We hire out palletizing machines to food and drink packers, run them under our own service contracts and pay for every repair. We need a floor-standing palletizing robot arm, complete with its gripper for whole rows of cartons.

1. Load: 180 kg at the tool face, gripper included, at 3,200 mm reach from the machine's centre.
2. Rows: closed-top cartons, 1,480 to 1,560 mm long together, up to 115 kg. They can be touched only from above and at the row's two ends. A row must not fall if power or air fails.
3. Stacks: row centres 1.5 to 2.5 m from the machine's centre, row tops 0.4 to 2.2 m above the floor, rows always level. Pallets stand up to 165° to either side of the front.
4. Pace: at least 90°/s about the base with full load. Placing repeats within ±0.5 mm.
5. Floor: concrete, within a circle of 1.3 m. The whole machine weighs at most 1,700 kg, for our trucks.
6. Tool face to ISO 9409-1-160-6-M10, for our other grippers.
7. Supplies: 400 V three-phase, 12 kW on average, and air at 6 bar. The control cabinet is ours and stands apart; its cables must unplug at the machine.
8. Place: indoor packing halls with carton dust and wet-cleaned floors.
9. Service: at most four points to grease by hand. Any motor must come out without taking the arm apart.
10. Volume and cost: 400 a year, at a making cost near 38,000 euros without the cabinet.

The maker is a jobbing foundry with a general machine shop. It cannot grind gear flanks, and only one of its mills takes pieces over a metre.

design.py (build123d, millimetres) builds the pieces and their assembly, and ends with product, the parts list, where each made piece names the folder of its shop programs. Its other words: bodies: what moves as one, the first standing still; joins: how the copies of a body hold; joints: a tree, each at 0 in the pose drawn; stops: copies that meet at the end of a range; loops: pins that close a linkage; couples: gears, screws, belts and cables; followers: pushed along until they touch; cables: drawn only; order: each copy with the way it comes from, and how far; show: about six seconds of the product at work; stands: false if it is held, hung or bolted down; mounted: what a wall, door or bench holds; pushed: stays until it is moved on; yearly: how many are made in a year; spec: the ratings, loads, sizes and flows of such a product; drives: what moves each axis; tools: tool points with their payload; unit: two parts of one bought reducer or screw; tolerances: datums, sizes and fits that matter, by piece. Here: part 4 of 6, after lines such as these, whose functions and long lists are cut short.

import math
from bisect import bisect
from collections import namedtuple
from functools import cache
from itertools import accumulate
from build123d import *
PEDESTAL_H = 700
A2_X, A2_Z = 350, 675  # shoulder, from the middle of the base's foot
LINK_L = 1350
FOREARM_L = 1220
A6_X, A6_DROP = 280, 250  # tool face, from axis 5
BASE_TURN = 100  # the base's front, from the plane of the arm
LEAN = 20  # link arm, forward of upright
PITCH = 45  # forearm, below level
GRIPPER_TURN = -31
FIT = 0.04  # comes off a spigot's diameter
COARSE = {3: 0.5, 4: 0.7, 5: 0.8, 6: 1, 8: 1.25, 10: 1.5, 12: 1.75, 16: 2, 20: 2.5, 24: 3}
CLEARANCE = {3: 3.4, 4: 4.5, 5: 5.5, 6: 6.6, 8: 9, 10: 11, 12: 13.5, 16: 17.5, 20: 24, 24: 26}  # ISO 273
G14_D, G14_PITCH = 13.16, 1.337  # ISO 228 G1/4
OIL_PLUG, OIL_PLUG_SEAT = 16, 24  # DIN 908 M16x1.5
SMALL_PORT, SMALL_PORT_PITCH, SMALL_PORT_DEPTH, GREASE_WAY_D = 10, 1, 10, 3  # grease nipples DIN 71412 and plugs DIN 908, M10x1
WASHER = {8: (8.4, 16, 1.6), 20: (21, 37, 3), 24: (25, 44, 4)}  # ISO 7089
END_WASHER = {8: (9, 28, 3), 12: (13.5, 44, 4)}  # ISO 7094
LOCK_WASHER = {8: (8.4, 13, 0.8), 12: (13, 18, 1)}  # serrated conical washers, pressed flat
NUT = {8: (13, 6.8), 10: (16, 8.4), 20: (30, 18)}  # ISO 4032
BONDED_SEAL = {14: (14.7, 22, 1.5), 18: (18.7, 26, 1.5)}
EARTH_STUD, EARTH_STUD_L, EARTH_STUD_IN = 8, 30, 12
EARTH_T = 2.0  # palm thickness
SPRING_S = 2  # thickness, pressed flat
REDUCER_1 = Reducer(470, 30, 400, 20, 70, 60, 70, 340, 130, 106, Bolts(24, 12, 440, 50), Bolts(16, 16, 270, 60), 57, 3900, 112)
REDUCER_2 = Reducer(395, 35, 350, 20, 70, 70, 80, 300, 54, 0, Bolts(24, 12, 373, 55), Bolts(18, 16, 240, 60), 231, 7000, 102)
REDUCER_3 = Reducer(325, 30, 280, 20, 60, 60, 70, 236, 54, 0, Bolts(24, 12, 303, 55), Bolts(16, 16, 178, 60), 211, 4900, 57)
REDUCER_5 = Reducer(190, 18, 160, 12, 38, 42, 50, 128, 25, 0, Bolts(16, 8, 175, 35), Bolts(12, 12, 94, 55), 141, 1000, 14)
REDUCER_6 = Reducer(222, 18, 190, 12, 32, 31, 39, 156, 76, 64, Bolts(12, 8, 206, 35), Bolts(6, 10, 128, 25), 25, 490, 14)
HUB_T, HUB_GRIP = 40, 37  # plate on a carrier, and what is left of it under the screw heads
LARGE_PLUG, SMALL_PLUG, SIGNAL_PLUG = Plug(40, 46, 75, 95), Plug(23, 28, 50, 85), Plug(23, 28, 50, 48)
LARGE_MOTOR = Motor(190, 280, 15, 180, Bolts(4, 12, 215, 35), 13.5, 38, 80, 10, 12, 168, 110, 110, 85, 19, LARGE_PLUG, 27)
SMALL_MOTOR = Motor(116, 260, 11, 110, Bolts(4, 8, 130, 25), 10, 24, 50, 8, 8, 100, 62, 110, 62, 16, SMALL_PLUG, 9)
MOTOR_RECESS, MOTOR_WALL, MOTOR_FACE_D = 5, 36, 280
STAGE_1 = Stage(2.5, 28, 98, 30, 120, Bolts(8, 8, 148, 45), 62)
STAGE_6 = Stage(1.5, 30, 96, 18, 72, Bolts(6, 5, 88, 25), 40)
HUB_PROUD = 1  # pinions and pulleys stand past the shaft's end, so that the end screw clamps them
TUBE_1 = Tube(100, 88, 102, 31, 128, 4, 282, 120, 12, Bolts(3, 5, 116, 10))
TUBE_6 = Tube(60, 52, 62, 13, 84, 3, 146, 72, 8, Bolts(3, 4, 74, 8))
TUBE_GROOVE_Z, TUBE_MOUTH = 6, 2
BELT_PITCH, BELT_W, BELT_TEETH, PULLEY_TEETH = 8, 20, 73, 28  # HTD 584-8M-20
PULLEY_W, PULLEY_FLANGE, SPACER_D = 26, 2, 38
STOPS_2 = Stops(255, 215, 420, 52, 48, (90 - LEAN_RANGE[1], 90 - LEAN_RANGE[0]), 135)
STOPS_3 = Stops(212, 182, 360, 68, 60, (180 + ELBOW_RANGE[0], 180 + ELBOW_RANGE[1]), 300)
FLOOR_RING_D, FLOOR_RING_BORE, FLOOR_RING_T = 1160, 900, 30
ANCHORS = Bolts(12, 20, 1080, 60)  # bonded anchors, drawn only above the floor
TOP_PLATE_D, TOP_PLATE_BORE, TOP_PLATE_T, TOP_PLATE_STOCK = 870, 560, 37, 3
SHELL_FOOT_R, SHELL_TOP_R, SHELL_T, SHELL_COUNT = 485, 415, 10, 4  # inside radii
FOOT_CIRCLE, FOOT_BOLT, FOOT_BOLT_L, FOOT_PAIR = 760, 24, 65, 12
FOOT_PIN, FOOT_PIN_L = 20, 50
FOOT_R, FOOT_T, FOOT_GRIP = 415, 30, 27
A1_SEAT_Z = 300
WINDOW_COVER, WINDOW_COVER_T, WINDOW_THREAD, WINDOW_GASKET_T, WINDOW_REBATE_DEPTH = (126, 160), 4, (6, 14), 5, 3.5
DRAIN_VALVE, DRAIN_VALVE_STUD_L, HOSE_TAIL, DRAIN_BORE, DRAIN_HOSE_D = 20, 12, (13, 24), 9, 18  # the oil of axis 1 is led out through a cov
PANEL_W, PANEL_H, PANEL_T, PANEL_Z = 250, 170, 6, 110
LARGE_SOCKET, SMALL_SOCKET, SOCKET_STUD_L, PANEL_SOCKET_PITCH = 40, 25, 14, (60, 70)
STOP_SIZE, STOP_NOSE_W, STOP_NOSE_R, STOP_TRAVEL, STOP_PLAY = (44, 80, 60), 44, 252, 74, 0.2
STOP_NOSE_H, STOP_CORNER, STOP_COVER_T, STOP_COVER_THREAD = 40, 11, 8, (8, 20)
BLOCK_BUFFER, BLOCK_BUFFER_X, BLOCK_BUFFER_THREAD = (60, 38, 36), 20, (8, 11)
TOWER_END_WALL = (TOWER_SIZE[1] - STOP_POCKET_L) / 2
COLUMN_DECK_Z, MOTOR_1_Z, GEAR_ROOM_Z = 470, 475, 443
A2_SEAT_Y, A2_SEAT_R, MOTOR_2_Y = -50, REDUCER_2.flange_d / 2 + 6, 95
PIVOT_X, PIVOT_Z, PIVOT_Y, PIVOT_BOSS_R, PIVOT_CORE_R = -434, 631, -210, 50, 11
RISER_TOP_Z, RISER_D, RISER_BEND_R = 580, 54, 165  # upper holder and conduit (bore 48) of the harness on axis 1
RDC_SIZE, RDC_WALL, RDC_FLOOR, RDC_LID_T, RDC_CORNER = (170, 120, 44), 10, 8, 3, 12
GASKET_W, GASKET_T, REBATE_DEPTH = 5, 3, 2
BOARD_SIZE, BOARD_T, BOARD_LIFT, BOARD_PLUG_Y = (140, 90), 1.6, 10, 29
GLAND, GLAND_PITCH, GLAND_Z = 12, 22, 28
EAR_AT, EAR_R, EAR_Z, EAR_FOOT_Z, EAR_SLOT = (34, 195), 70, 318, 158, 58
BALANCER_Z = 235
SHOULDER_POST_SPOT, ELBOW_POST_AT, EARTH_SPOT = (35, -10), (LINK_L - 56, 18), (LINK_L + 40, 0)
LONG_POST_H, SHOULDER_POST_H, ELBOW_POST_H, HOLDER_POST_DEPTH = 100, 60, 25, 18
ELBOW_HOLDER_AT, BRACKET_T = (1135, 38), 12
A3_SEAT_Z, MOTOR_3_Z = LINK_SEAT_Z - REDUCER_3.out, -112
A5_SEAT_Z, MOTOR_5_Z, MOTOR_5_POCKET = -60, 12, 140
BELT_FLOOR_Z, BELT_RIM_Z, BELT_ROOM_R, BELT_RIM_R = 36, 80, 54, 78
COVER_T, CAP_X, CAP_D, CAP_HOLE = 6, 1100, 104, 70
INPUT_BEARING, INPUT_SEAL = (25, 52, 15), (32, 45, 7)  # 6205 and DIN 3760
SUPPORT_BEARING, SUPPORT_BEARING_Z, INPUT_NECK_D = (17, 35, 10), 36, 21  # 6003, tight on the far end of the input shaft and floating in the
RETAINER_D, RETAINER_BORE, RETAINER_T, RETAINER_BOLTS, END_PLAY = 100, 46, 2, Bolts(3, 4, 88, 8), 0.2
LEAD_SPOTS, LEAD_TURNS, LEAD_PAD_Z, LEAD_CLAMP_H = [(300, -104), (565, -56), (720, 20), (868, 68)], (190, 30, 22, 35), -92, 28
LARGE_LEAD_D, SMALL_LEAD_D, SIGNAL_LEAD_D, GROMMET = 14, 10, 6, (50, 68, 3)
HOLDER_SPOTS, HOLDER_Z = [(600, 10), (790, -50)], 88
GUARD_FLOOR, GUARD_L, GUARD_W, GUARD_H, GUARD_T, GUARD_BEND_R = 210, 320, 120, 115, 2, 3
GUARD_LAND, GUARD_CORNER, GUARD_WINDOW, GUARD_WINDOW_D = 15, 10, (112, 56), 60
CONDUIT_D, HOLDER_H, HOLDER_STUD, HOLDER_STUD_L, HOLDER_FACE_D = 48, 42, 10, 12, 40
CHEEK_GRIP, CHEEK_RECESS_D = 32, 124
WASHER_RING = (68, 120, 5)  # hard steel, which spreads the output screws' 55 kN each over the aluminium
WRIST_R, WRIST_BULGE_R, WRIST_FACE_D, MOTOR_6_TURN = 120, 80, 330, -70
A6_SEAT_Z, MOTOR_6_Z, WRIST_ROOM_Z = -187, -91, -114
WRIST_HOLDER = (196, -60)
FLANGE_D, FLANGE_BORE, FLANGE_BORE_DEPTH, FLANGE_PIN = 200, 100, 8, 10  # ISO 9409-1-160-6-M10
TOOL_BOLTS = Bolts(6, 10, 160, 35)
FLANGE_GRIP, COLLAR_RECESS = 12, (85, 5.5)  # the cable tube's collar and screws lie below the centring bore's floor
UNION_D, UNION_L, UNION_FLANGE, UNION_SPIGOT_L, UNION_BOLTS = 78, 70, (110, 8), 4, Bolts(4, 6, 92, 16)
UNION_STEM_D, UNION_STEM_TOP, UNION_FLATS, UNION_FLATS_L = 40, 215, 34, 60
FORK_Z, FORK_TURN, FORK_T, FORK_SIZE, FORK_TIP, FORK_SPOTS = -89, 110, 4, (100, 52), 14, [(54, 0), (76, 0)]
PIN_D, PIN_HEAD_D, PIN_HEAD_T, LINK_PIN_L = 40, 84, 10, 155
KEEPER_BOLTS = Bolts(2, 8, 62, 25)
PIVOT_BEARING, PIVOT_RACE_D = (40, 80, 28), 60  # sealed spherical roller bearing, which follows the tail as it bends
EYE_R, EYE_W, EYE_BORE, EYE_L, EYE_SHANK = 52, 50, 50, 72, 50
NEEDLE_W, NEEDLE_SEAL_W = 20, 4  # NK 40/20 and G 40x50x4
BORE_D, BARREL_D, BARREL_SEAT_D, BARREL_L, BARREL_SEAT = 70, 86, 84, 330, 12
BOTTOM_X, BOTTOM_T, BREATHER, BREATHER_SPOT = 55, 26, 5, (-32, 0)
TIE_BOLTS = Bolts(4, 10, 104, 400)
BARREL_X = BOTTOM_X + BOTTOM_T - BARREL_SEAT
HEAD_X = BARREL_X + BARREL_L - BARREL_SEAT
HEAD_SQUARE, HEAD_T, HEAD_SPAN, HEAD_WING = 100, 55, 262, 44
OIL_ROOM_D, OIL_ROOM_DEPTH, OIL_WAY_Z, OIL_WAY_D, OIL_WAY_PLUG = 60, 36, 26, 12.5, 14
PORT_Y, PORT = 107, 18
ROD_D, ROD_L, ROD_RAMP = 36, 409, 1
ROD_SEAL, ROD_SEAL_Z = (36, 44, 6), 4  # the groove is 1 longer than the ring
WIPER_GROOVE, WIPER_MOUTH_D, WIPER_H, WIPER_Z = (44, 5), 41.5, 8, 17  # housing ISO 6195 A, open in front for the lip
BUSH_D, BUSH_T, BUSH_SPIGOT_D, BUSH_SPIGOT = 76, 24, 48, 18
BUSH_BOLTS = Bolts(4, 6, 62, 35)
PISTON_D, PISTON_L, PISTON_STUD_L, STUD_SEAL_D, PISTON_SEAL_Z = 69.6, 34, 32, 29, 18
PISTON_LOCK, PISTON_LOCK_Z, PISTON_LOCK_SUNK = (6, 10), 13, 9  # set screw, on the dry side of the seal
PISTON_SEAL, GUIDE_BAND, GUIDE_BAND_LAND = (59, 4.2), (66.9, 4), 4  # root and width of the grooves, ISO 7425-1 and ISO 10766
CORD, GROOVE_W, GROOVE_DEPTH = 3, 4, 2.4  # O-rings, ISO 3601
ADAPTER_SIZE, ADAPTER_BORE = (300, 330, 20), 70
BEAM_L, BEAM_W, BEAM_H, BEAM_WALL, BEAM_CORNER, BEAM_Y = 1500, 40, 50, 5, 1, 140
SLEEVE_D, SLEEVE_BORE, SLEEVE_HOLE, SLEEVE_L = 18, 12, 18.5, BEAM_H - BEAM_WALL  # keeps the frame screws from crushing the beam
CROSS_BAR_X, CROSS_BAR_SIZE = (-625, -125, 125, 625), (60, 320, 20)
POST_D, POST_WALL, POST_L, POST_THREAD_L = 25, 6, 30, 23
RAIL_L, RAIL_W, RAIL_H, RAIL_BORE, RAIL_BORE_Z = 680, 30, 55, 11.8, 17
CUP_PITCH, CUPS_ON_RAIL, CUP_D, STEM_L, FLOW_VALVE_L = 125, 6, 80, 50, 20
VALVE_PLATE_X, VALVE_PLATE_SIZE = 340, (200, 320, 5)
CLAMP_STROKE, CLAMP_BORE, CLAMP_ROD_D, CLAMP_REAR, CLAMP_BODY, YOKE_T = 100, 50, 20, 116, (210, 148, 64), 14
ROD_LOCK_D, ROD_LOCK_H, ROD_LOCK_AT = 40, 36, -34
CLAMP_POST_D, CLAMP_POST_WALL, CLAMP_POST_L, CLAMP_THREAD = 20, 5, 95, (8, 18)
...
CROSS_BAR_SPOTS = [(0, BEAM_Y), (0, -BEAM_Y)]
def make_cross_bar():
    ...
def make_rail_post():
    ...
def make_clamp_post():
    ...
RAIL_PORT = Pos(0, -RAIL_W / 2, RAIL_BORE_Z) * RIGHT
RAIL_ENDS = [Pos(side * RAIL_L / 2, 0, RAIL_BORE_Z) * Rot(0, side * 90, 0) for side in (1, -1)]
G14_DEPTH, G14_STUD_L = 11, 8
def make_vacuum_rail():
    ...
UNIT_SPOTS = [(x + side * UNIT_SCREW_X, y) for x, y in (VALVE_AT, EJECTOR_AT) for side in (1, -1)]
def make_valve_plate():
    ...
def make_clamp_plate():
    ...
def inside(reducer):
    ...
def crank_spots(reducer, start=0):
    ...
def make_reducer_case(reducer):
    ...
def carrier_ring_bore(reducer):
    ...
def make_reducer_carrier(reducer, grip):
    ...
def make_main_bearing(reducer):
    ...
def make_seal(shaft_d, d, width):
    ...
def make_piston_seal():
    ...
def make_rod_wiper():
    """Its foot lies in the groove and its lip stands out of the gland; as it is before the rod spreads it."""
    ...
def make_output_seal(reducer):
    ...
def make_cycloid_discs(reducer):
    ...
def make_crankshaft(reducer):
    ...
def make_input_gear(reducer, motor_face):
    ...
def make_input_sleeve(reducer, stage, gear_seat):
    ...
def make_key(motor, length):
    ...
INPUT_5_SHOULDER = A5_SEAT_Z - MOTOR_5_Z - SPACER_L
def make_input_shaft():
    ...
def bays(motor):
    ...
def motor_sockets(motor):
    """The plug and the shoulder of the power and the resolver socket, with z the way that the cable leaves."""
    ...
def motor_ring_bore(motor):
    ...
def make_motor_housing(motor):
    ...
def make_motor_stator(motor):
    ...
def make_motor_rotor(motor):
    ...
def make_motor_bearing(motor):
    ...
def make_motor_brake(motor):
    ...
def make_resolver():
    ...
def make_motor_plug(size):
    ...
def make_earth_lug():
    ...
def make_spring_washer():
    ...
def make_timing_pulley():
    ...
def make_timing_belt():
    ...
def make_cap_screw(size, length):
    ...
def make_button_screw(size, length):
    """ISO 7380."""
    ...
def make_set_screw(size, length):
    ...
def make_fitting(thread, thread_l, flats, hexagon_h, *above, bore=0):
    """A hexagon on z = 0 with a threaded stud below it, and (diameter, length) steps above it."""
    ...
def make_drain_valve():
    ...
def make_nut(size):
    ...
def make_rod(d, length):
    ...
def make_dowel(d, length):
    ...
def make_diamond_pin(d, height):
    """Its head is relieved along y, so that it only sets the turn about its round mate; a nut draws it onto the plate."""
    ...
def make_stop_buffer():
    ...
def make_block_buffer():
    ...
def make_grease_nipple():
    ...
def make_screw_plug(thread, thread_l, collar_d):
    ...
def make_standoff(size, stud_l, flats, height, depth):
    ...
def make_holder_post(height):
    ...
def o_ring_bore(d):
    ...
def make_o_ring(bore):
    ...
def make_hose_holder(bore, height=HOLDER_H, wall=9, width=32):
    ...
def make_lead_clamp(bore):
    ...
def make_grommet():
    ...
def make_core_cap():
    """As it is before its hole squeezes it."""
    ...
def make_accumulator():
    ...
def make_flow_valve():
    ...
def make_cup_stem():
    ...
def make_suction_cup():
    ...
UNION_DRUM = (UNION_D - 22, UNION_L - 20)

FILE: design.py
def make_union_housing():
    """z runs down from the adapter plate."""
    with BuildPart() as housing:
        revolve(lathe_section(steps(-UNION_SPIGOT_L, (ADAPTER_BORE - 0.5, UNION_SPIGOT_L), UNION_FLANGE, (UNION_D, UNION_L - UNION_FLANGE[1]))), Axis.Z)
        room = steps(-UNION_SPIGOT_L, (UNION_STEM_D + 2 * FIT, UNION_SPIGOT_L + 9.9), (UNION_DRUM[0] + 2 * FIT, UNION_DRUM[1] + 0.2), lead=0)
        revolve(lathe_section(room), Axis.Z, mode=Mode.SUBTRACT)
        bored(Pos(0, 0, UNION_FLANGE[1]), circle_of(UNION_BOLTS), CLEARANCE[UNION_BOLTS.size], UNION_FLANGE[1])
    return housing.part


def make_union_stem():
    top = -ADAPTER_SIZE[2] - UNION_STEM_TOP
    with BuildPart() as stem:
        revolve(lathe_section(steps(top, (UNION_STEM_D, 10 - top), UNION_DRUM)), Axis.Z)
        with Locations((0, UNION_FLATS, top), (0, -UNION_FLATS, top)):
            Box(UNION_STEM_D, UNION_FLATS, UNION_FLATS_L, align=UP, mode=Mode.SUBTRACT)
    return stem.part


UNIT_FOOT_T, UNIT_H = 7, 44


def make_pneumatic_unit(slices, width):
    """A valve terminal or an ejector: slices on a foot plate."""
    length = 2 * UNIT_SCREW_X - 20
    with BuildPart() as unit:
        add(flat_plate(rectangle(length + 40, width, 4), UNIT_FOOT_T, ([(UNIT_SCREW_X, 0), (-UNIT_SCREW_X, 0)], CLEARANCE[5])))
        Box(length, width, UNIT_H - 12, align=UP)
        with GridLocations(length / slices, 0, slices, 1):
            Box(length / slices - 2, width - 6, UNIT_H, align=UP)
    return unit.part


CLAMP_GUIDES, CLAMP_GUIDE_D, CLAMP_PISTON_L, CLAMP_PISTON_AT = [(44, 0), (-44, 0)], 25, 16, -195
ROD_LOCK = Pos(0, CLAMP_BODY[2] / 2, ROD_LOCK_AT) * LEFT


def make_clamp_cylinder():
    """z along the stroke, from the front face."""
    length, width, height = CLAMP_BODY
    with BuildPart() as cylinder:
        extrude(rectangle(width, height, 3), -length)
        with Locations(ROD_LOCK):
            Cylinder(ROD_LOCK_D / 2, ROD_LOCK_H, align=UP)
        bored(Location(), CLAMP_GUIDES, CLAMP_GUIDE_D, length)
        bored(Location(), CENTRE, CLAMP_ROD_D, -CLAMP_PISTON_AT)
        bored(Pos(0, 0, CLAMP_PISTON_AT) * FLIP, CENTRE, CLAMP_BORE, CLAMP_STROKE + CLAMP_PISTON_L)
        bored(CLAMP_TOP, CLAMP_FIX_SPOTS, *CLAMP_THREAD)
    return cylinder.part


def make_clamp_yoke():
    with BuildPart() as yoke:
        extrude(Pos(0, 0, 2) * rectangle(CLAMP_BODY[1], CLAMP_BODY[2] - 2, 3), YOKE_T)
        with Locations(*at_each(Pos(0, 0, 2), CLAMP_GUIDES)):
            Cylinder(CLAMP_GUIDE_D / 2 - FIT, CLAMP_BODY[0], align=DOWN)
        with Locations((0, 0, CLAMP_PISTON_AT)):
            Cylinder(CLAMP_ROD_D / 2 - FIT, 2 - CLAMP_PISTON_AT, align=UP)
            Cylinder(CLAMP_BORE / 2 - FIT, CLAMP_PISTON_L, align=UP)
        bored(YOKE_FACE, CLAMP_PLATE_SPOTS, 8, YOKE_T)
    return yoke.part


CLAMP_TOP = Plane((0, CLAMP_BODY[2] / 2, CLAMP_REAR - CLAMP_BODY[0]), x_dir=(0, 0, 1), z_dir=(0, 1, 0)).location
YOKE_FACE = Pos(0, 0, 2 + YOKE_T)


# ---------------------------------------------------------------- where the links stand
BASE = Pos(0, 0, PEDESTAL_H) * Rot(0, 0, BASE_TURN)
COLUMN = Pos(0, 0, PEDESTAL_H)
LINK = COLUMN * Pos(A2_X, 0, A2_Z) * RIGHT * Rot(0, 0, 90 - LEAN)
ELBOW = 90 - LEAN + PITCH
FOREARM = LINK * Pos(LINK_L, 0, 0) * Rot(0, 0, -ELBOW)
WRIST = Pos((FOREARM * Pos(FOREARM_L, 0, 0)).position)
TOOL = WRIST * Pos(A6_X, 0, -A6_DROP) * Rot(0, 0, GRIPPER_TURN)

# Each axis: its reducer, the places of case and carrier, the plate under the output screws, and the bodies that carry case and carrier.
Drive = namedtuple("Drive", "reducer case carrier grip case_body carrier_body")


def drive(reducer, case, carrier_seat_place, grip, case_body, carrier_body):
    return Drive(reducer, case, carrier_seat_place * FLIP * Pos(0, 0, -reducer.out), grip, case_body, carrier_body)


A1 = drive(REDUCER_1, COLUMN * COLUMN_A1, BASE * BASE_DECK, HUB_GRIP, "column", "base")
A2 = drive(REDUCER_2, COLUMN * COLUMN_A2, LINK * LINK_A2, HUB_GRIP, "column", "link arm")
A3 = drive(REDUCER_3, FOREARM * FOREARM_A3, LINK * LINK_A3, HUB_GRIP, "forearm", "link arm")
A5 = drive(REDUCER_5, FOREARM * FOREARM_A5, WRIST * WRIST_A5, CHEEK_GRIP + WASHER_RING[2], "forearm", "wrist")
A6 = drive(REDUCER_6, WRIST * WRIST_A6, TOOL * FLANGE_CARRIER, FLANGE_GRIP, "wrist", "gripper")
AXES = {"A1": A1, "A2": A2, "A3": A3, "A5": A5, "A6": A6}

LARGE_MOTORS = [COLUMN * COLUMN_MOTOR_1 * Rot(0, 0, 90), COLUMN * COLUMN_MOTOR_2 * Rot(0, 0, -90), FOREARM * FOREARM_MOTOR_3]
SMALL_MOTORS = [FOREARM * FOREARM_MOTOR_5 * Rot(0, 0, 180), WRIST * WRIST_MOTOR_6]
LARGE_ROTORS = [COLUMN * COLUMN_MOTOR_1 * Rot(0, 0, 180 / STAGE_1.pinion), *LARGE_MOTORS[1:]]
SMALL_ROTORS = [SMALL_MOTORS[0], SMALL_MOTORS[1] * Rot(0, 0, -90 + 180 / STAGE_6.pinion)]
RING_SUNK = GROOVE_DEPTH - CORD / 2  # from a sealed face to the middle of its O-ring
PLUGS = [[motor * socket for _, socket in motor_sockets(size)] for size, motors in ((LARGE_MOTOR, LARGE_MOTORS), (SMALL_MOTOR, SMALL_MOTORS)) for motor in motors]
GEAR_1_SEAT = A1_SEAT_Z - MOTOR_1_Z + LARGE_MOTOR.shaft_l + HUB_PROUD
GEAR_6_SEAT = A6_SEAT_Z - MOTOR_6_Z + SMALL_MOTOR.shaft_l + HUB_PROUD
SLEEVE_6 = A6.case * Rot(0, 0, -MOTOR_6_TURN)
GEAR_1, GEAR_6 = A1.case * Pos(0, 0, GEAR_1_SEAT) * FLIP, SLEEVE_6 * Pos(0, 0, GEAR_6_SEAT) * FLIP
MOTOR_2_FACE, MOTOR_3_FACE = A2_SEAT_Y - MOTOR_2_Y, MOTOR_3_Z - A3_SEAT_Z
PULLEYS = [SMALL_ROTORS[0] * Pos(0, 0, -SPACER_L), A5.case * Pos(0, 0, INPUT_5_SHOULDER) * Rot(0, 0, 180 / PULLEY_TEETH)]
SMALL_ENDS = [*(pulley * Pos(0, 0, -PULLEY_W) * FLIP for pulley in PULLEYS), SMALL_ROTORS[1] * Pos(0, 0, -SMALL_MOTOR.shaft_l - HUB_PROUD) * FLIP]
LARGE_END = LARGE_ROTORS[0] * Pos(0, 0, -LARGE_MOTOR.shaft_l - HUB_PROUD) * FLIP
INPUT_ENDS = [axis.case * Pos(0, 0, inside(axis.reducer).bearing_w - axis.reducer.rear) for axis in (A2, A3)]
RETAINER = FOREARM * FOREARM_BEARING
BEARING_5, SEAL_5 = (RETAINER * Pos(0, 0, -depth) for _, depth in INPUT_BORES[:2])
COLLAR_1, COLLAR_6 = BASE * UNDER_DECK, TOOL * FLANGE_FLOOR

PANEL, TOWER, RDC, COVER, GUARD = BASE * BASE_PANEL, BASE * BASE_TOWER, COLUMN * COLUMN_RDC, FOREARM * FOREARM_RIM, FOREARM * FOREARM_GUARD
SOCKETS, GLANDS = at_each(PANEL, LARGE_SOCKET_SPOTS + SMALL_SOCKET_SPOTS, PANEL_T), at_each(RDC * RDC_TOP, GLAND_SPOTS)
BOARD, CAP = RDC * Pos(0, 0, RDC_FLOOR + BOARD_LIFT), COVER * Pos(*CAP_SPOT, COVER_T)
LID = RDC * Pos(0, 0, RDC_SIZE[2])
HUBS = LINK * LINK_FLOOR
BRACKET = HUBS * Pos(ELBOW_POST_AT[0], 0, ELBOW_POST_H)
PANEL_EARTHS = [spot * FLIP for spot in at_each(PANEL, PANEL_EARTH_SPOTS)]
FRAME_EARTHS = [HUBS * Pos(*EARTH_SPOT), *(BASE * seat for seat in BASE_EARTHS), BASE * Pos(0, 0, -TOP_PLATE_T) * TOP_PLATE_EARTH]
LUGS = [place * Rot(0, 0, 180) for place in (*PANEL_EARTHS, *(seat * Pos(0, 0, NUT[EARTH_STUD][1]) for seat in FRAME_EARTHS))]
RISER_LUG, PANEL_LUG, LINK_LUG, DECK_LUG, FOOT_LUG, PEDESTAL_LUG = LUGS
BUFFERS = buffer_seats(COLUMN * SHOULDER, STOPS_2) + buffer_seats(FOREARM, STOPS_3)
BLOCK_BUFFERS = [BASE * end * FLIP * Pos(0, 0, TOWER_END_WALL) for end in TOWER_ENDS]
# Each gear room has a filler on top and a drain at the bottom; those of axes 3 and 5 stand so when the forearm is level.
OIL_PLUGS = [COLUMN * COLUMN_DECK * Pos(*COLUMN_PLUG_SPOT), *at_each(COLUMN * COLUMN_PLUGS, A2_PLUG_SPOTS), *at_each(FOREARM * FOREARM_MOTOR_3, A3_PLUG_SPOTS),
             *(FOREARM * plug for plug in FOREARM_PLUGS), WRIST * WRIST_DECK * Pos(*WRIST_PLUG_SPOT)]
WINDOWS = [BASE * face for face in BASE_WINDOWS]
DRAIN_TAIL, DRAIN_OUTLET = COLLAR_1 * Pos(*DRAIN_SPOT), WINDOWS[0] * Pos(0, 0, WINDOW_COVER_T)
SHOULDER_POSTS = [HUBS * Pos(*SHOULDER_POST_SPOT), COLUMN * COLUMN_POST * Rot(0, 0, -90)]
HOLDERS = [COLUMN * COLUMN_DECK * Pos(*COLUMN_HOLDER_SPOT) * Rot(0, 0, 172), GUARD * Pos(*GUARD_SPOTS[0], GUARD_T) * Rot(0, 0, 25),
           *(FOREARM * Pos(*spot, HOLDER_Z) * Rot(0, 0, turn) for spot, turn in zip(HOLDER_SPOTS, (-35, -10))), WRIST * WRIST_DECK * Pos(*WRIST_HOLDER) * Rot(0, 0, 50),
           SHOULDER_POSTS[0] * Pos(0, 0, SHOULDER_POST_H), *at_each(BRACKET, BRACKET_HOLDER_SPOTS, BRACKET_T)]
LEAD_SEATS = [seat * Rot(0, 0, turn) for seat, turn in zip(at_each(FOREARM * FOREARM_LEADS, LEAD_SPOTS), LEAD_TURNS)]
LONG_POSTS = [COLLAR_1 * Pos(*BASE_HOLDER_SPOT), LEAD_SEATS[0]]
RISER_HOLDERS = [LONG_POSTS[0] * Pos(0, 0, LONG_POST_H), SHOULDER_POSTS[1] * Pos(0, 0, SHOULDER_POST_H)]
LEAD_CLAMPS = {"A3": [LONG_POSTS[1] * Pos(0, 0, LONG_POST_H)], "A5": LEAD_SEATS[1:]}
GUARD_EXIT = GUARD * Pos(GUARD_WINDOW[0], GUARD_W / 2 - GUARD_T, GUARD_WINDOW[1]) * LEFT
UNION, FORK = TOOL * ADAPTER_UNDERSIDE, WRIST * WRIST_FORK
DIAMOND_PIN = BASE * Pos(*FOOT_PIN_SPOTS[1])
UNDER_DIAMOND_PIN = DIAMOND_PIN * Pos(0, 0, -TOP_PLATE_T) * FLIP

PIVOT = COLUMN * COLUMN_PIVOT
PIN_CAP, PIVOT_BACK = PIVOT * Pos(0, 0, BEARING_Z + PIVOT_BEARING[2]), COLUMN * COLUMN_PIVOT_BACK
PIVOT_CENTRE, PIN_CENTRE = Vector(PIVOT_X, -BALANCER_Z, PEDESTAL_H + PIVOT_Z), (LINK * Pos(*EAR_AT, BALANCER_Z)).position
PIN_DISTANCE = (PIN_CENTRE - PIVOT_CENTRE).length
CYLINDER = Plane(PIVOT_CENTRE, x_dir=(0, 1, 0), z_dir=PIN_CENTRE - PIVOT_CENTRE).location
EYES = [CYLINDER * Rot(0, -90, 0), CYLINDER * Pos(0, 0, PIN_DISTANCE) * Rot(0, 90, 0)]

PISTON_X = PIN_DISTANCE - EYE_L - ROD_L - PISTON_L
BARREL, HEAD, PISTON = (CYLINDER * Pos(0, 0, x) for x in (BARREL_X, HEAD_X, PISTON_X))

BEAM_TOP = -ADAPTER_SIZE[2]
CROSS_BAR_Z = BEAM_TOP - BEAM_H - CROSS_BAR_SIZE[2]
RAILS = [TOOL * Rot(0, 0, turn) * Pos(side * RAIL_X, BEAM_Y, CROSS_BAR_Z - POST_L - RAIL_H) for turn in (0, 180) for side in (1, -1)]
FLOW_VALVES = [spot * FLIP for rail in RAILS for spot in at_each(rail, CUP_SPOTS)]
STEMS = [valve * Pos(0, 0, FLOW_VALVE_L) for valve in FLOW_VALVES]
VALVE_PLATE = TOOL * Pos(VALVE_PLATE_X, 0, BEAM_TOP)
VALVES, EJECTOR = at_each(VALVE_PLATE, (VALVE_AT, EJECTOR_AT), VALVE_PLATE_SIZE[2])
CLAMPS = [TOOL * Rot(0, 0, turn) * Pos(CROSS_BAR_X[3], 0, CROSS_BAR_Z - CLAMP_POST_L) * CLAMP_TOP.inverse() for turn in (0, 180)]
CLAMP_POSTS = [spot for clamp in CLAMPS for spot in at_each(clamp * CLAMP_TOP, CLAMP_FIX_SPOTS)]


def each(places, piece):
    return [place * piece for place in places]


def raised(places, z):
    return [place * Pos(0, 0, z) for place in places]


def screws(place, spots, z, size, length):
    return each(at_each(place, spots, z), make_cap_screw(size, length))


def screw_ring(place, bolts, z, start=0.5):
    return screws(place, circle_of(bolts, start), z, bolts.size, bolts.length)


def locked_screw(place, size, length):
    return place * Pos(0, 0, LOCK_WASHER[size][2]) * make_cap_screw(size, length)


LARGE_LOCKS = [LARGE_END * Pos(0, 0, END_WASHER[12][2]), *INPUT_ENDS, PIN_CAP * Pos(0, 0, PIN_CAP_HUB + PIN_CAP_T), PIVOT_BACK * Pos(0, 0, END_WASHER[12][2])]
SMALL_LOCKS = raised(SMALL_ENDS, END_WASHER[8][2])
LARGE_PORTS, SMALL_PORTS = at_each(HEAD * FLIP, PORT_SPOTS), [*at_each(HEAD * HEAD_SIDE, SIDE_PORT_SPOTS), HEAD * HEAD_ENDS[1]]
GAUGE_PORT, FILLING_PORT, RELIEF_PORT = raised(SMALL_PORTS, BONDED_SEAL[OIL_WAY_PLUG][2])


def main_bearings(axis):
    i = inside(axis.reducer)
    return each([axis.case * Pos(0, 0, z) for z in (-axis.reducer.rear, i.seal_z - i.bearing_w)], make_main_bearing(axis.reducer))


def motor_bearings(motors, motor):
    return each([place * Pos(0, 0, z) for place in motors for z in (bays(motor).front_bearing, bays(motor).rear_bearing)], make_motor_bearing(motor))


if __name__ == "__main__":
    assembly = Compound(children=[
        Location() * make_floor_ring(),  # Floor ring-1
        *each([Pos(0, 0, FLOOR_RING_T) * Rot(0, 0, 360 * k / SHELL_COUNT) for k in range(SHELL_COUNT)], make_pedestal_shell()),  # Pedestal shell
        BASE * Pos(0, 0, -TOP_PLATE_T) * make_top_plate(),  # Top plate-1
        *each(at_each(Location(), circle_of(ANCHORS), FLOOR_RING_T), ring(*WASHER[ANCHORS.size])),  # Anchor washer
        *each(at_each(Location(), circle_of(ANCHORS), FLOOR_RING_T + WASHER[ANCHORS.size][2]), make_nut(ANCHORS.size)),  # Anchor nut
        *each(at_each(Location(), circle_of(ANCHORS), ANCHORS.length), make_rod(ANCHORS.size, ANCHORS.length)),  # Anchor stud
        BASE * Pos(*FOOT_PIN_SPOTS[0], -0.6 * FOOT_PIN_L) * make_dowel(FOOT_PIN, FOOT_PIN_L),  # Foot pin-1
        DIAMOND_PIN * make_diamond_pin(FOOT_PIN, 0.4 * FOOT_PIN_L),  # Diamond pin-1
        UNDER_DIAMOND_PIN * ring(*END_WASHER[8]),  # Pin washer-1
        UNDER_DIAMOND_PIN * Pos(0, 0, END_WASHER[8][2]) * make_nut(8),  # Pin nut-1
        BASE * make_base_frame(),  # Base frame-1
        *each(at_each(BASE, FOOT_SPOTS, FOOT_GRIP), ring(*WASHER[FOOT_BOLT])),  # Foot washer
        *each(at_each(BASE, FOOT_SPOTS, FOOT_GRIP + WASHER[FOOT_BOLT][2]), make_fitting(FOOT_BOLT, FOOT_BOLT_L, 36, 15)),  # Foot bolt
        *each(raised(WINDOWS, -WINDOW_REBATE_DEPTH), make_window_gasket()),  # Window gasket
        WINDOWS[0] * make_drain_cover(),  # Drain cover-1
        *each(WINDOWS[1:], make_window_cover()),  # Window cover
        *[screw for face in WINDOWS for screw in screws(face, WINDOW_SCREW_SPOTS, WINDOW_COVER_T, 6, 16)],  # Window screw
        DRAIN_TAIL * make_fitting(OIL_PLUG, 12, 22, 8, HOSE_TAIL, bore=DRAIN_BORE),  # Drain hose tail-1
        DRAIN_OUTLET * make_drain_valve(),  # Drain valve-1
        PANEL * Pos(0, 0, -REBATE_DEPTH) * make_panel_gasket(),  # Panel gasket-1
        PANEL * make_connector_panel(),  # Connector panel-1
        *screws(PANEL, PANEL_SCREW_SPOTS, PANEL_T, 6, 16),  # Panel screw
        *each(SOCKETS[:3], make_fitting(LARGE_SOCKET, SOCKET_STUD_L, 46, 6, (40, 26))),  # Power socket
        SOCKETS[3] * make_fitting(SMALL_SOCKET, SOCKET_STUD_L, 36, 6, (34, 26)),  # Wrist power socket-1
        SOCKETS[4] * make_fitting(SMALL_SOCKET, SOCKET_STUD_L, 30, 6, (23, 20)),  # Signal socket-1
        SOCKETS[5] * make_fitting(SMALL_SOCKET, SOCKET_STUD_L, 30, 8, (20, 22), bore=9),  # Air coupling-1
        *each(raised(PANEL_EARTHS, (EARTH_STUD_L - PANEL_T) / 2) + raised(FRAME_EARTHS, EARTH_STUD_L - EARTH_STUD_IN), make_rod(EARTH_STUD, EARTH_STUD_L)),  # Earth stud
        *each(LUGS, make_earth_lug()),  # Earth lug
        *each(raised(LUGS, EARTH_T), make_spring_washer()),  # Earth washer
        *each(at_each(PANEL, PANEL_EARTH_SPOTS, PANEL_T) + FRAME_EARTHS + raised(LUGS, EARTH_T + SPRING_S), make_nut(EARTH_STUD)),  # Earth nut
        TOWER * Pos(0, 0, -STOP_PLAY / 2) * make_trailing_stop(),  # Trailing stop-1
        *each(BLOCK_BUFFERS, make_block_buffer()),  # Block buffer
        *each([BASE * end for end in TOWER_ENDS], make_cap_screw(BLOCK_BUFFER_THREAD[0], 35)),  # Buffer screw
        TOWER * make_stop_cover(),  # Stop cover-1
        *screws(TOWER, STOP_COVER_SPOTS, STOP_COVER_T, 8, 25),  # Stop cover screw
        COLLAR_1 * FLIP * make_a1_cable_tube(),  # A1 cable tube-1
        COLLAR_1 * Pos(0, 0, -TUBE_GROOVE_Z) * make_o_ring(o_ring_bore(TUBE_1.seat_d)),  # A1 tube O-ring-1
        *screw_ring(COLLAR_1, TUBE_1.bolts, TUBE_1.collar_t),  # A1 tube screw
        COLUMN * make_rotating_column(),  # Rotating column-1
        COLUMN * Pos(0, 0, MOTOR_1_Z - 2 - TUBE_1.seal_w) * make_seal(TUBE_1.d, TUBE_1.seal_d, TUBE_1.seal_w),  # A1 tube seal-1
        LINK * make_link_arm(),  # Link arm-1
        FOREARM * make_forearm(),  # Forearm-1
        WRIST * make_swing_frame(),  # Swing frame-1
        WRIST * CHEEK_OUTSIDE * make_washer_ring(),  # Washer ring-1
        WRIST * Pos(A6_X, 0, MOTOR_6_Z - 2 - TUBE_6.seal_w) * make_seal(TUBE_6.d, TUBE_6.seal_d, TUBE_6.seal_w),  # A6 tube seal-1
        TOOL * make_tool_flange(),  # Tool flange-1
        COLLAR_6 * FLIP * make_a6_cable_tube(),  # A6 cable tube-1
        COLLAR_6 * Pos(0, 0, -TUBE_GROOVE_Z) * make_o_ring(o_ring_bore(TUBE_6.seat_d)),  # A6 tube O-ring-1
        *each(at_each(COLLAR_6, circle_of(TUBE_6.bolts), TUBE_6.collar_t), make_button_screw(TUBE_6.bolts.size, TUBE_6.bolts.length)),  # A6 tube screw
        TOOL * FLANGE_DRAIN * make_screw_plug(SMALL_PORT, 8, 14),  # A6 drain plug-1
        A1.case * make_reducer_case(REDUCER_1),  # A1 reducer case-1
        A1.case * Pos(0, 0, -REDUCER_1.pilot / 2) * make_o_ring(o_ring_bore(REDUCER_1.spigot_d)),  # A1 O-ring-1
        *main_bearings(A1),  # A1 main bearing
        A1.case * Pos(0, 0, inside(REDUCER_1).seal_z) * make_output_seal(REDUCER_1),  # A1 output seal-1
        A1.carrier * make_reducer_carrier(REDUCER_1, A1.grip),  # A1 reducer carrier-1
        A1.carrier * Pos(0, 0, REDUCER_1.out - RING_SUNK) * make_o_ring(carrier_ring_bore(REDUCER_1)),  # A1 carrier O-ring-1
        A1.carrier * make_cycloid_discs(REDUCER_1),  # A1 cycloid discs-1
        *each(at_each(A1.carrier, crank_spots(REDUCER_1)), make_crankshaft(REDUCER_1)),  # A1 crankshaft
        *screw_ring(A1.case, REDUCER_1.case_bolts, REDUCER_1.flange_t),  # A1 case screw
        *screw_ring(A1.carrier, REDUCER_1.out_bolts, REDUCER_1.out + A1.grip),  # A1 output screw
        A2.case * make_reducer_case(REDUCER_2),  # A2 reducer case-1
        A2.case * Pos(0, 0, -REDUCER_2.pilot / 2) * make_o_ring(o_ring_bore(REDUCER_2.spigot_d)),  # A2 O-ring-1
        *main_bearings(A2),  # A2 main bearing
        A2.case * Pos(0, 0, inside(REDUCER_2).seal_z) * make_output_seal(REDUCER_2),  # A2 output seal-1
        A2.carrier * make_reducer_carrier(REDUCER_2, A2.grip),  # A2 reducer carrier-1
        A2.carrier * Pos(0, 0, REDUCER_2.out - RING_SUNK) * make_o_ring(carrier_ring_bore(REDUCER_2)),  # A2 carrier O-ring-1
        A2.carrier * make_cycloid_discs(REDUCER_2),  # A2 cycloid discs-1
        *each(at_each(A2.carrier, crank_spots(REDUCER_2)), make_crankshaft(REDUCER_2)),  # A2 crankshaft
        *screw_ring(A2.case, REDUCER_2.case_bolts, REDUCER_2.flange_t),  # A2 case screw
        *screw_ring(A2.carrier, REDUCER_2.out_bolts, REDUCER_2.out + A2.grip),  # A2 output screw
        A3.case * make_reducer_case(REDUCER_3),  # A3 reducer case-1
        A3.case * Pos(0, 0, -REDUCER_3.pilot / 2) * make_o_ring(o_ring_bore(REDUCER_3.spigot_d)),  # A3 O-ring-1
        *main_bearings(A3),  # A3 main bearing
        A3.case * Pos(0, 0, inside(REDUCER_3).seal_z) * make_output_seal(REDUCER_3),  # A3 output seal-1
        A3.carrier * make_reducer_carrier(REDUCER_3, A3.grip),  # A3 reducer carrier-1
        A3.carrier * Pos(0, 0, REDUCER_3.out - RING_SUNK) * make_o_ring(carrier_ring_bore(REDUCER_3)),  # A3 carrier O-ring-1
        A3.carrier * make_cycloid_discs(REDUCER_3),  # A3 cycloid discs-1
        *each(at_each(A3.carrier, crank_spots(REDUCER_3)), make_crankshaft(REDUCER_3)),  # A3 crankshaft
        *screw_ring(A3.case, REDUCER_3.case_bolts, REDUCER_3.flange_t),  # A3 case screw
        *screw_ring(A3.carrier, REDUCER_3.out_bolts, REDUCER_3.out + A3.grip),  # A3 output screw
        A5.case * make_reducer_case(REDUCER_5),  # A5 reducer case-1
        A5.case * Pos(0, 0, -REDUCER_5.pilot / 2) * make_o_ring(o_ring_bore(REDUCER_5.spigot_d)),  # A5 O-ring-1
        *main_bearings(A5),  # A5 main bearing
        A5.case * Pos(0, 0, inside(REDUCER_5).seal_z) * make_output_seal(REDUCER_5),  # A5 output seal-1
        A5.carrier * make_reducer_carrier(REDUCER_5, A5.grip),  # A5 reducer carrier-1
        A5.carrier * Pos(0, 0, REDUCER_5.out - RING_SUNK) * make_o_ring(carrier_ring_bore(REDUCER_5)),  # A5 carrier O-ring-1
        A5.carrier * make_cycloid_discs(REDUCER_5),  # A5 cycloid discs-1
        *each(at_each(A5.carrier, crank_spots(REDUCER_5)), make_crankshaft(REDUCER_5)),  # A5 crankshaft
        *screw_ring(A5.case, REDUCER_5.case_bolts, REDUCER_5.flange_t),  # A5 case screw
        *screw_ring(A5.carrier, REDUCER_5.out_bolts, REDUCER_5.out + A5.grip),  # A5 output screw
        A6.case * make_reducer_case(REDUCER_6),  # A6 reducer case-1
        A6.case * Pos(0, 0, -REDUCER_6.pilot / 2) * make_o_ring(o_ring_bore(REDUCER_6.spigot_d)),  # A6 O-ring-1
        *main_bearings(A6),  # A6 main bearing
        A6.case * Pos(0, 0, inside(REDUCER_6).seal_z) * make_output_seal(REDUCER_6),  # A6 output seal-1
        A6.carrier * make_reducer_carrier(REDUCER_6, A6.grip),  # A6 reducer carrier-1
        A6.carrier * Pos(0, 0, REDUCER_6.out - RING_SUNK) * make_o_ring(carrier_ring_bore(REDUCER_6)),  # A6 carrier O-ring-1
        A6.carrier * make_cycloid_discs(REDUCER_6),  # A6 cycloid discs-1
        *each(at_each(A6.carrier, crank_spots(REDUCER_6)), make_crankshaft(REDUCER_6)),  # A6 crankshaft
        *screw_ring(A6.case, REDUCER_6.case_bolts, REDUCER_6.flange_t),  # A6 case screw
        *screw_ring(A6.carrier, REDUCER_6.out_bolts, REDUCER_6.out + A6.grip),  # A6 output screw
        A1.case * make_input_sleeve(REDUCER_1, STAGE_1, GEAR_1_SEAT),  # A1 reducer input-1
        LARGE_ROTORS[1] * FLIP * Pos(0, 0, -MOTOR_2_FACE) * make_input_gear(REDUCER_2, MOTOR_2_FACE),  # A2 reducer input-1
        LARGE_ROTORS[2] * FLIP * Pos(0, 0, -MOTOR_3_FACE) * make_input_gear(REDUCER_3, MOTOR_3_FACE),  # A3 reducer input-1
        PULLEYS[1] * make_input_shaft(),  # A5 reducer input-1
        A5.carrier * Pos(0, 0, SUPPORT_BEARING_Z) * ring(*SUPPORT_BEARING),  # A5 input support bearing-1
        PULLEYS[1] * make_key(SMALL_MOTOR, PULLEY_W - HUB_PROUD),  # Input key-1
        locked_screw(LARGE_LOCKS[1], 12, 45),  # A2 input screw-1
        locked_screw(LARGE_LOCKS[2], 12, 80),  # A3 input screw-1
        SLEEVE_6 * make_input_sleeve(REDUCER_6, STAGE_6, GEAR_6_SEAT),  # A6 reducer input-1
        *each(LARGE_MOTORS, make_motor_housing(LARGE_MOTOR)),  # Large motor housing
        *each(LARGE_MOTORS, make_motor_stator(LARGE_MOTOR)),  # Large motor stator
        *each(LARGE_ROTORS, make_motor_rotor(LARGE_MOTOR)),  # Large motor rotor
        *motor_bearings(LARGE_MOTORS, LARGE_MOTOR),  # Large motor bearing
        *each(raised(LARGE_MOTORS, bays(LARGE_MOTOR).brake), make_motor_brake(LARGE_MOTOR)),  # Large motor brake
        *each(raised(LARGE_MOTORS, bays(LARGE_MOTOR).resolver), make_resolver()),  # Large motor resolver
        *[screw for motor in LARGE_MOTORS for screw in screw_ring(motor, LARGE_MOTOR.bolts, LARGE_MOTOR.flange_t)],  # Large motor screw
        *each(raised(LARGE_MOTORS, RING_SUNK - MOTOR_RECESS), make_o_ring(motor_ring_bore(LARGE_MOTOR))),  # Large motor O-ring
        *each(SMALL_MOTORS, make_motor_housing(SMALL_MOTOR)),  # Small motor housing
        *each(SMALL_MOTORS, make_motor_stator(SMALL_MOTOR)),  # Small motor stator
        *each(SMALL_ROTORS, make_motor_rotor(SMALL_MOTOR)),  # Small motor rotor
        *motor_bearings(SMALL_MOTORS, SMALL_MOTOR),  # Small motor bearing
        *each(raised(SMALL_MOTORS, bays(SMALL_MOTOR).brake), make_motor_brake(SMALL_MOTOR)),  # Small motor brake
        *each(raised(SMALL_MOTORS, bays(SMALL_MOTOR).resolver), make_resolver()),  # Small motor resolver
        *each([spot for motor in SMALL_MOTORS for spot in at_each(motor, circle_of(SMALL_MOTOR.bolts), SMALL_MOTOR.flange_t)], ring(*WASHER[8])),  # Small motor washer
        *[screw for motor in SMALL_MOTORS for screw in screw_ring(motor, SMALL_MOTOR.bolts, SMALL_MOTOR.flange_t + WASHER[8][2])],  # Small motor screw
        SMALL_MOTORS[1] * Pos(0, 0, RING_SUNK - MOTOR_RECESS) * make_o_ring(motor_ring_bore(SMALL_MOTOR)),  # Small motor O-ring-1
        *each([pair[0] for pair in PLUGS[:3]], make_motor_plug(LARGE_PLUG)),  # Large power plug
        *each([pair[0] for pair in PLUGS[3:]], make_motor_plug(SMALL_PLUG)),  # Small power plug
        *each([pair[1] for pair in PLUGS], make_motor_plug(SIGNAL_PLUG)),  # Signal plug
        GEAR_1 * make_a1_centre_gear(),  # A1 centre gear-1
        *screw_ring(GEAR_1, STAGE_1.bolts, STAGE_1.width),  # A1 gear screw
        LARGE_ROTORS[0] * make_a1_pinion(),  # A1 pinion-1
        *each([LARGE_END, PIVOT_BACK], ring(*END_WASHER[12])),  # Large end washer
        *each(LARGE_LOCKS, ring(*LOCK_WASHER[12])),  # Large lock washer
        locked_screw(LARGE_LOCKS[0], 12, 25),  # Large end screw-1
        GEAR_6 * make_a6_centre_gear(),  # A6 centre gear-1
        *screw_ring(GEAR_6, STAGE_6.bolts, STAGE_6.width),  # A6 gear screw
        SMALL_ROTORS[1] * make_a6_pinion(),  # A6 pinion-1
        *each(SMALL_ENDS, ring(*END_WASHER[8])),  # Small end washer
        *each(SMALL_LOCKS, ring(*LOCK_WASHER[8])),  # Small lock washer
        *[locked_screw(place, 8, 20) for place in SMALL_LOCKS],  # Small end screw
        SMALL_ROTORS[0] * FLIP * make_pulley_spacer(),  # Pulley spacer-1
        PULLEYS[1] * make_input_spacer(),  # Input spacer-1
        *each(PULLEYS, make_timing_pulley()),  # Timing pulley
        COVER * Pos(0, 0, MOTOR_5_Z + SPACER_L + PULLEY_W / 2 - BELT_RIM_Z) * make_timing_belt(),  # Timing belt-1
        BEARING_5 * ring(INPUT_BEARING[0], 33.6, INPUT_BEARING[2]),  # Input bearing inner ring-1
        BEARING_5 * ring(34, *INPUT_BEARING[1:]),  # Input bearing outer ring-1
        SEAL_5 * ring(*INPUT_SEAL),  # Input seal-1
        RETAINER * make_bearing_retainer(),  # Bearing retainer-1
        *screw_ring(RETAINER, RETAINER_BOLTS, RETAINER_T),  # Retainer screw
        COVER * make_belt_cover(),  # Belt cover-1
        *screws(COVER, COVER_SPOTS, COVER_T, 6, 16),  # Belt cover screw
        CAP * make_inspection_cap(),  # Inspection cap-1
        *screw_ring(CAP, CAP_BOLTS, RDC_LID_T),  # Inspection cap screw
        *each(BUFFERS, make_stop_buffer()),  # Stop buffer
        *each(OIL_PLUGS, make_screw_plug(OIL_PLUG, 12, 21)),  # Oil plug
        GUARD * make_hose_guard(),  # Hose guard-1
        GUARD * Pos(*GUARD_SPOTS[1], GUARD_T) * make_cap_screw(HOLDER_STUD, 16),  # Guard screw-1
        *each(HOLDERS, make_hose_holder(CONDUIT_D + 2)),  # Conduit holder
        *each(RISER_HOLDERS, make_hose_holder(RISER_D + 2)),  # Riser holder
        *each(LONG_POSTS, make_holder_post(LONG_POST_H)),  # Long post
        GUARD_EXIT * make_grommet(),  # Grommet-1
        *each(LEAD_CLAMPS["A3"], make_lead_clamp(LARGE_LEAD_D + SIGNAL_LEAD_D)),  # A3 cable clamp
        *each(LEAD_CLAMPS["A5"], make_lead_clamp(SMALL_LEAD_D + SIGNAL_LEAD_D)),  # A5 cable clamp
        *each([FOREARM * seat for seat in FOREARM_CAPS], make_core_cap()),  # Core cap
        *each(SHOULDER_POSTS, make_holder_post(SHOULDER_POST_H)),  # Shoulder post
        *each(at_each(HUBS, ELBOW_POST_SPOTS), make_holder_post(ELBOW_POST_H)),  # Elbow post
        BRACKET * make_conduit_bracket(),  # Conduit bracket-1
        *screws(BRACKET, BRACKET_POST_SPOTS, BRACKET_T, HOLDER_STUD, 25),  # Bracket screw
        RDC * make_resolver_box(),  # Resolver box-1
        *screws(RDC, RDC_FIX_SPOTS, RDC_FLOOR, 6, 16),  # Box screw
        *each(at_each(RDC, BOARD_SPOTS, RDC_FLOOR), make_standoff(3, 6, 5.5, BOARD_LIFT, 7)),  # Standoff
        BOARD * make_resolver_board(),  # Resolver board-1
        *screws(BOARD, BOARD_SPOTS, BOARD_T, 3, 6),  # Board screw
        *each(GLANDS, make_fitting(GLAND, 8, 15, 3.5, (12, 2), (16.5, 16.5), bore=6.5)),  # Cable gland
        LID * Pos(0, 0, -REBATE_DEPTH) * make_lid_gasket(),  # Lid gasket-1
        LID * make_resolver_lid(),  # Resolver lid-1
        *screws(LID, RDC_LID_SPOTS, RDC_LID_T, 4, 8),  # Lid screw
        PIVOT * make_pivot_pin(),  # Pivot pin-1

        PIN_CAP * make_pin_cap(),  # Pin cap-1
        *[locked_screw(place, PIN_SCREW, PIN_SCREW_L) for place in LARGE_LOCKS[3:]],  # Pin cap screw
        PIVOT * Pos(0, 0, BEARING_Z) * ring(PIVOT_BEARING[0], PIVOT_RACE_D - FIT, PIVOT_BEARING[2]),  # Pivot bearing inner ring-1
        PIVOT * Pos(0, 0, BEARING_Z) * ring(PIVOT_RACE_D, *PIVOT_BEARING[1:]),  # Pivot bearing outer ring-1
        LINK * LINK_EAR * make_link_pin(),  # Link pin-1
        *screw_ring(LINK * LINK_EAR, KEEPER_BOLTS, PIN_HEAD_T),  # Keeper screw
        *each([EYES[0] * BOTTOM_NIPPLE, LINK * LINK_EAR * LINK_PIN_HEAD], make_grease_nipple()),  # Grease nipple
        EYES[1] * make_cylinder_eye(),  # Cylinder eye-1
        *each([EYES[1] * Pos(0, 0, z) for z in (-NEEDLE_W, 0)], ring(PIN_D, EYE_BORE, NEEDLE_W)),  # Needle bearing
        *each([EYES[1] * Pos(0, 0, z) for z in (-NEEDLE_W - NEEDLE_SEAL_W, NEEDLE_W)], make_seal(PIN_D, EYE_BORE, NEEDLE_SEAL_W)),  # Eye seal
        EYES[0] * make_cylinder_bottom(),  # Cylinder bottom-1
        CYLINDER * Pos(*BREATHER_SPOT, BOTTOM_X) * FLIP * make_fitting(BREATHER, 5, 8, 3, (7, 4), bore=2.5),  # Breather-1
        BARREL * make_cylinder_barrel(),  # Cylinder barrel-1
        *each([BARREL * Pos(0, 0, z) for z in BARREL_GROOVES], make_o_ring(o_ring_bore(BARREL_SEAT_D))),  # Barrel O-ring
        HEAD * make_cylinder_head(),  # Cylinder head-1
        *each(at_each(CYLINDER, circle_of(TIE_BOLTS), BOTTOM_X + 1 + TIE_BOLTS.length), make_rod(TIE_BOLTS.size, TIE_BOLTS.length)),  # Tie rod
        *each(at_each(HEAD, circle_of(TIE_BOLTS), HEAD_T), make_nut(TIE_BOLTS.size)),  # Tie rod nut
        HEAD * Pos(0, 0, HEAD_T + ROD_SEAL_Z + 1) * make_seal(*ROD_SEAL),  # Rod seal-1
        HEAD * Pos(0, 0, HEAD_T + WIPER_Z) * make_rod_wiper(),  # Rod wiper-1
        HEAD * Pos(0, 0, HEAD_T - BUSH_SPIGOT / 2) * make_o_ring(o_ring_bore(BUSH_SPIGOT_D)),  # Bush O-ring-1
        HEAD * Pos(0, 0, HEAD_T) * make_guide_bush(),  # Guide bush-1
        *screw_ring(HEAD, BUSH_BOLTS, HEAD_T + BUSH_T, 0),  # Bush screw
        *each(LARGE_PORTS, ring(*BONDED_SEAL[PORT])),  # Large bonded seal
        *each(SMALL_PORTS, ring(*BONDED_SEAL[OIL_WAY_PLUG])),  # Small bonded seal
        *each(raised(LARGE_PORTS, BONDED_SEAL[PORT][2]), make_accumulator()),  # Accumulator
        GAUGE_PORT * make_fitting(OIL_WAY_PLUG, 12, 22, 8, (40, 18)),  # Pressure gauge-1
        FILLING_PORT * make_fitting(OIL_WAY_PLUG, 12, 22, 8, (16, 6), (20, 20)),  # Filling coupling-1
        RELIEF_PORT * make_fitting(OIL_WAY_PLUG, 12, 22, 10, (16, 4)),  # Bursting disc-1
        HEAD * HEAD_ENDS[0] * make_screw_plug(OIL_WAY_PLUG, 12, 19),  # Oil way plug-1
        PISTON * make_piston(),  # Piston-1
        PISTON * PISTON_SIDE * Pos(0, 0, PISTON_LOCK[1] - PISTON_WALL) * make_set_screw(*PISTON_LOCK),  # Piston set screw-1
        PISTON * Pos(0, 0, PISTON_GROOVES[0][0]) * make_piston_seal(),  # Piston seal-1
        *each([PISTON * Pos(0, 0, z) for z, _, _ in PISTON_GROOVES[1:]], ring(GUIDE_BAND[0], BORE_D - FIT, GUIDE_BAND[1] - 0.2)),  # Guide band
        PISTON * Pos(0, 0, PISTON_L) * make_piston_rod(),  # Piston rod-1
        PISTON * Pos(0, 0, PISTON_L - RELIEF_W / 2) * make_o_ring(o_ring_bore(STUD_SEAL_D)),  # Rod O-ring-1
        TOOL * make_adapter_plate(),  # Adapter plate-1
        TOOL * Pos(0, 0, -FLANGE_BORE_DEPTH) * make_centring_ring(),  # Centring ring-1
        UNION * make_union_housing(),  # Union housing-1
        *screw_ring(UNION, UNION_BOLTS, UNION_FLANGE[1]),  # Union screw
        UNION * Rot(0, 0, GRIPPER_TURN - FORK_TURN) * make_union_stem(),  # Union stem-1
        FORK * make_union_fork(),  # Union fork-1
        *screws(FORK, FORK_SPOTS, FORK_T, 6, 12),  # Fork screw
        TOOL * Pos(*FLANGE_PIN_SPOT, -FLANGE_PIN) * make_dowel(FLANGE_PIN, 2 * FLANGE_PIN),  # Flange pin-1
        *screw_ring(TOOL * FLIP, TOOL_BOLTS, ADAPTER_SIZE[2]),  # Tool screw
        *each(at_each(TOOL, CROSS_BAR_SPOTS, BEAM_TOP - BEAM_H / 2), make_gripper_beam()),  # Gripper beam
        *each([spot for beam in at_each(TOOL, CROSS_BAR_SPOTS) for spot in at_each(beam, BEAM_SPOTS, BEAM_TOP - SLEEVE_L)], make_beam_sleeve()),  # Beam sleeve
        *each([TOOL * Pos(x, 0, CROSS_BAR_Z) for x in CROSS_BAR_X], make_cross_bar()),  # Cross bar
        *each([spot for rail in RAILS for spot in at_each(rail, RAIL_POST_SPOTS, RAIL_H)], make_rail_post()),  # Rail post
        *each(RAILS, make_vacuum_rail()),  # Vacuum rail
        *screws(TOOL, ADAPTER_SPOTS, 0, 10, 140),  # Inner frame screw
        *screws(TOOL, corners(CROSS_BAR_X[3], BEAM_Y), BEAM_TOP, 10, 120),  # Outer frame screw
        *each([rail * end for rail in RAILS for end in RAIL_ENDS], make_screw_plug(G14_D, G14_STUD_L, 18)),  # Rail plug
        *each([rail * RAIL_PORT for rail in RAILS], make_fitting(G14_D, G14_STUD_L, 17, 8, (14, 12), bore=8)),  # Push-in fitting
        *each(FLOW_VALVES, make_flow_valve()),  # Flow valve
        *each(STEMS, make_cup_stem()),  # Cup stem
        *each(raised(STEMS, STEM_L + 6), make_suction_cup()),  # Suction cup
        VALVE_PLATE * make_valve_plate(),  # Valve plate-1
        *screws(VALVE_PLATE, VALVE_PLATE_SPOTS, VALVE_PLATE_SIZE[2], 5, 10),  # Valve plate screw
        VALVES * make_pneumatic_unit(8, 70),  # Valve terminal-1
        EJECTOR * make_pneumatic_unit(1, 50),  # Vacuum ejector-1
        *screws(VALVE_PLATE, UNIT_SPOTS, VALVE_PLATE_SIZE[2] + UNIT_FOOT_T, 5, 12),  # Unit screw
        *each(CLAMPS, make_clamp_cylinder()),  # Clamp cylinder
        *each(CLAMP_POSTS, make_clamp_post()),  # Clamp post
        *each(raised(CLAMP_POSTS, CLAMP_POST_L + CROSS_BAR_SIZE[2]), make_cap_screw(CLAMP_THREAD[0], 130)),  # Clamp cylinder screw
        *each(CLAMPS, make_clamp_yoke()),  # Clamp yoke
        *each([clamp * YOKE_FACE for clamp in CLAMPS], make_clamp_plate()),  # Clamp plate
        *each([spot for clamp in CLAMPS for spot in at_each(clamp * YOKE_FACE, CLAMP_PLATE_SPOTS, CLAMP_PLATE_SIZE[2])], make_cap_screw(8, 20)),  # Clamp plate screw
    ])


# ---------------------------------------------------------------- the list of pieces
STEEL_DENSITY = 0.00785  # grams a cubic millimetre
ORANGE, BLACK = "#e06a1c paint", "black paint"
IRON, CAST_ALUMINIUM, ALUMINIUM, ALUMINIUM_SHEET, EXTRUSION = "ductile iron", "aluminium A356", "aluminium 6061-T6", "aluminium 5052-H32", "aluminium 6063-T6"
MILD_STEEL, ALLOY_STEEL, GEAR_STEEL, STAINLESS = "mild steel S235", "alloy steel 42CrMo4", "case-hardening steel 16MnCr5", "stainless steel 304"


def point(place, x=0, y=0, z=0):
    return [round(v, 4) for v in (place * Pos(x, y, z)).position]


def way(place, x=0, y=0, z=1):
    return [round(v, 6) for v in ((place * Pos(x, y, z)).position - place.position).normalized()]


def threads(place, spots, size, depth, pitch=None, male=False):
    return [{"male": male, "d": size, "pitch": pitch or COARSE[size], "from": point(place, x, y), "to": point(place, x, y, -depth)} for x, y in spots]


def stud_thread(size, length, pitch=None, place=Location()):
    return threads(place, CENTRE, size, length, pitch, male=True)


def made(name, material, finish, **more):
    return {name: {"folder": name.lower().replace(" ", "_"), "material": material, "finish": finish, **more}}


def bought(name, what, material, finish, grams, **more):
    return {name: {"bought": what, "material": material, "finish": finish, "grams": round(grams, 1), **more}}


def standard(what, *names):
    return {name: {"bought": what} for name in names}


def o_ring(bore, where):
    return standard(f"ORING {bore}x{CORD}", f"{where} O-ring")


def screw_name(bolts):
    return f"ISO4762 M{bolts.size}x{bolts.length}"


def reducer_pieces(name, input_grams, input_threads):
    axis = AXES[name]
    r, crank_grams = axis.reducer, make_crankshaft(axis.reducer).volume * STEEL_DENSITY
    grams = 1000 * r.kg - 3 * crank_grams - input_grams
    what = f"cycloidal reducer {r.flange_d} mm{', hollow' if r.bore else ''}, {r.ratio} to 1, {r.rated} N m, with angular-contact main bearings" + " and an input shaft whose end runs in a ball bearing" * (axis is A5)
    out_threads = threads(Pos(0, 0, r.out), circle_of(r.out_bolts), r.out_bolts.size, thread_depth(r.out_bolts, axis.grip))
    return {**bought(f"{name} reducer case", what, "cast iron", BLACK if axis is A1 else ORANGE, 0.26 * grams),
            **bought(f"{name} main bearing", what, "bearing steel", "bright steel", 0.05 * grams),
            **bought(f"{name} output seal", what, "rubber NBR", "black rubber", 0.002 * grams),
            **bought(f"{name} reducer carrier", what, "cast iron", "grey steel", 0.35 * grams, threads=out_threads),
            **bought(f"{name} cycloid discs", what, "bearing steel", "bright steel", 0.288 * grams),
            **bought(f"{name} crankshaft", what, "alloy steel", "blackened steel", crank_grams),
            **bought(f"{name} reducer input", what, "alloy steel", "bright steel", input_grams, threads=input_threads),
            **(bought("A5 input support bearing", what, "bearing steel", "bright steel", 39) if axis is A5 else {}),
            **o_ring(o_ring_bore(r.spigot_d), name), **o_ring(carrier_ring_bore(r), f"{name} carrier"),
            **standard(screw_name(r.case_bolts), f"{name} case screw"), **standard(screw_name(r.out_bolts), f"{name} output screw")}
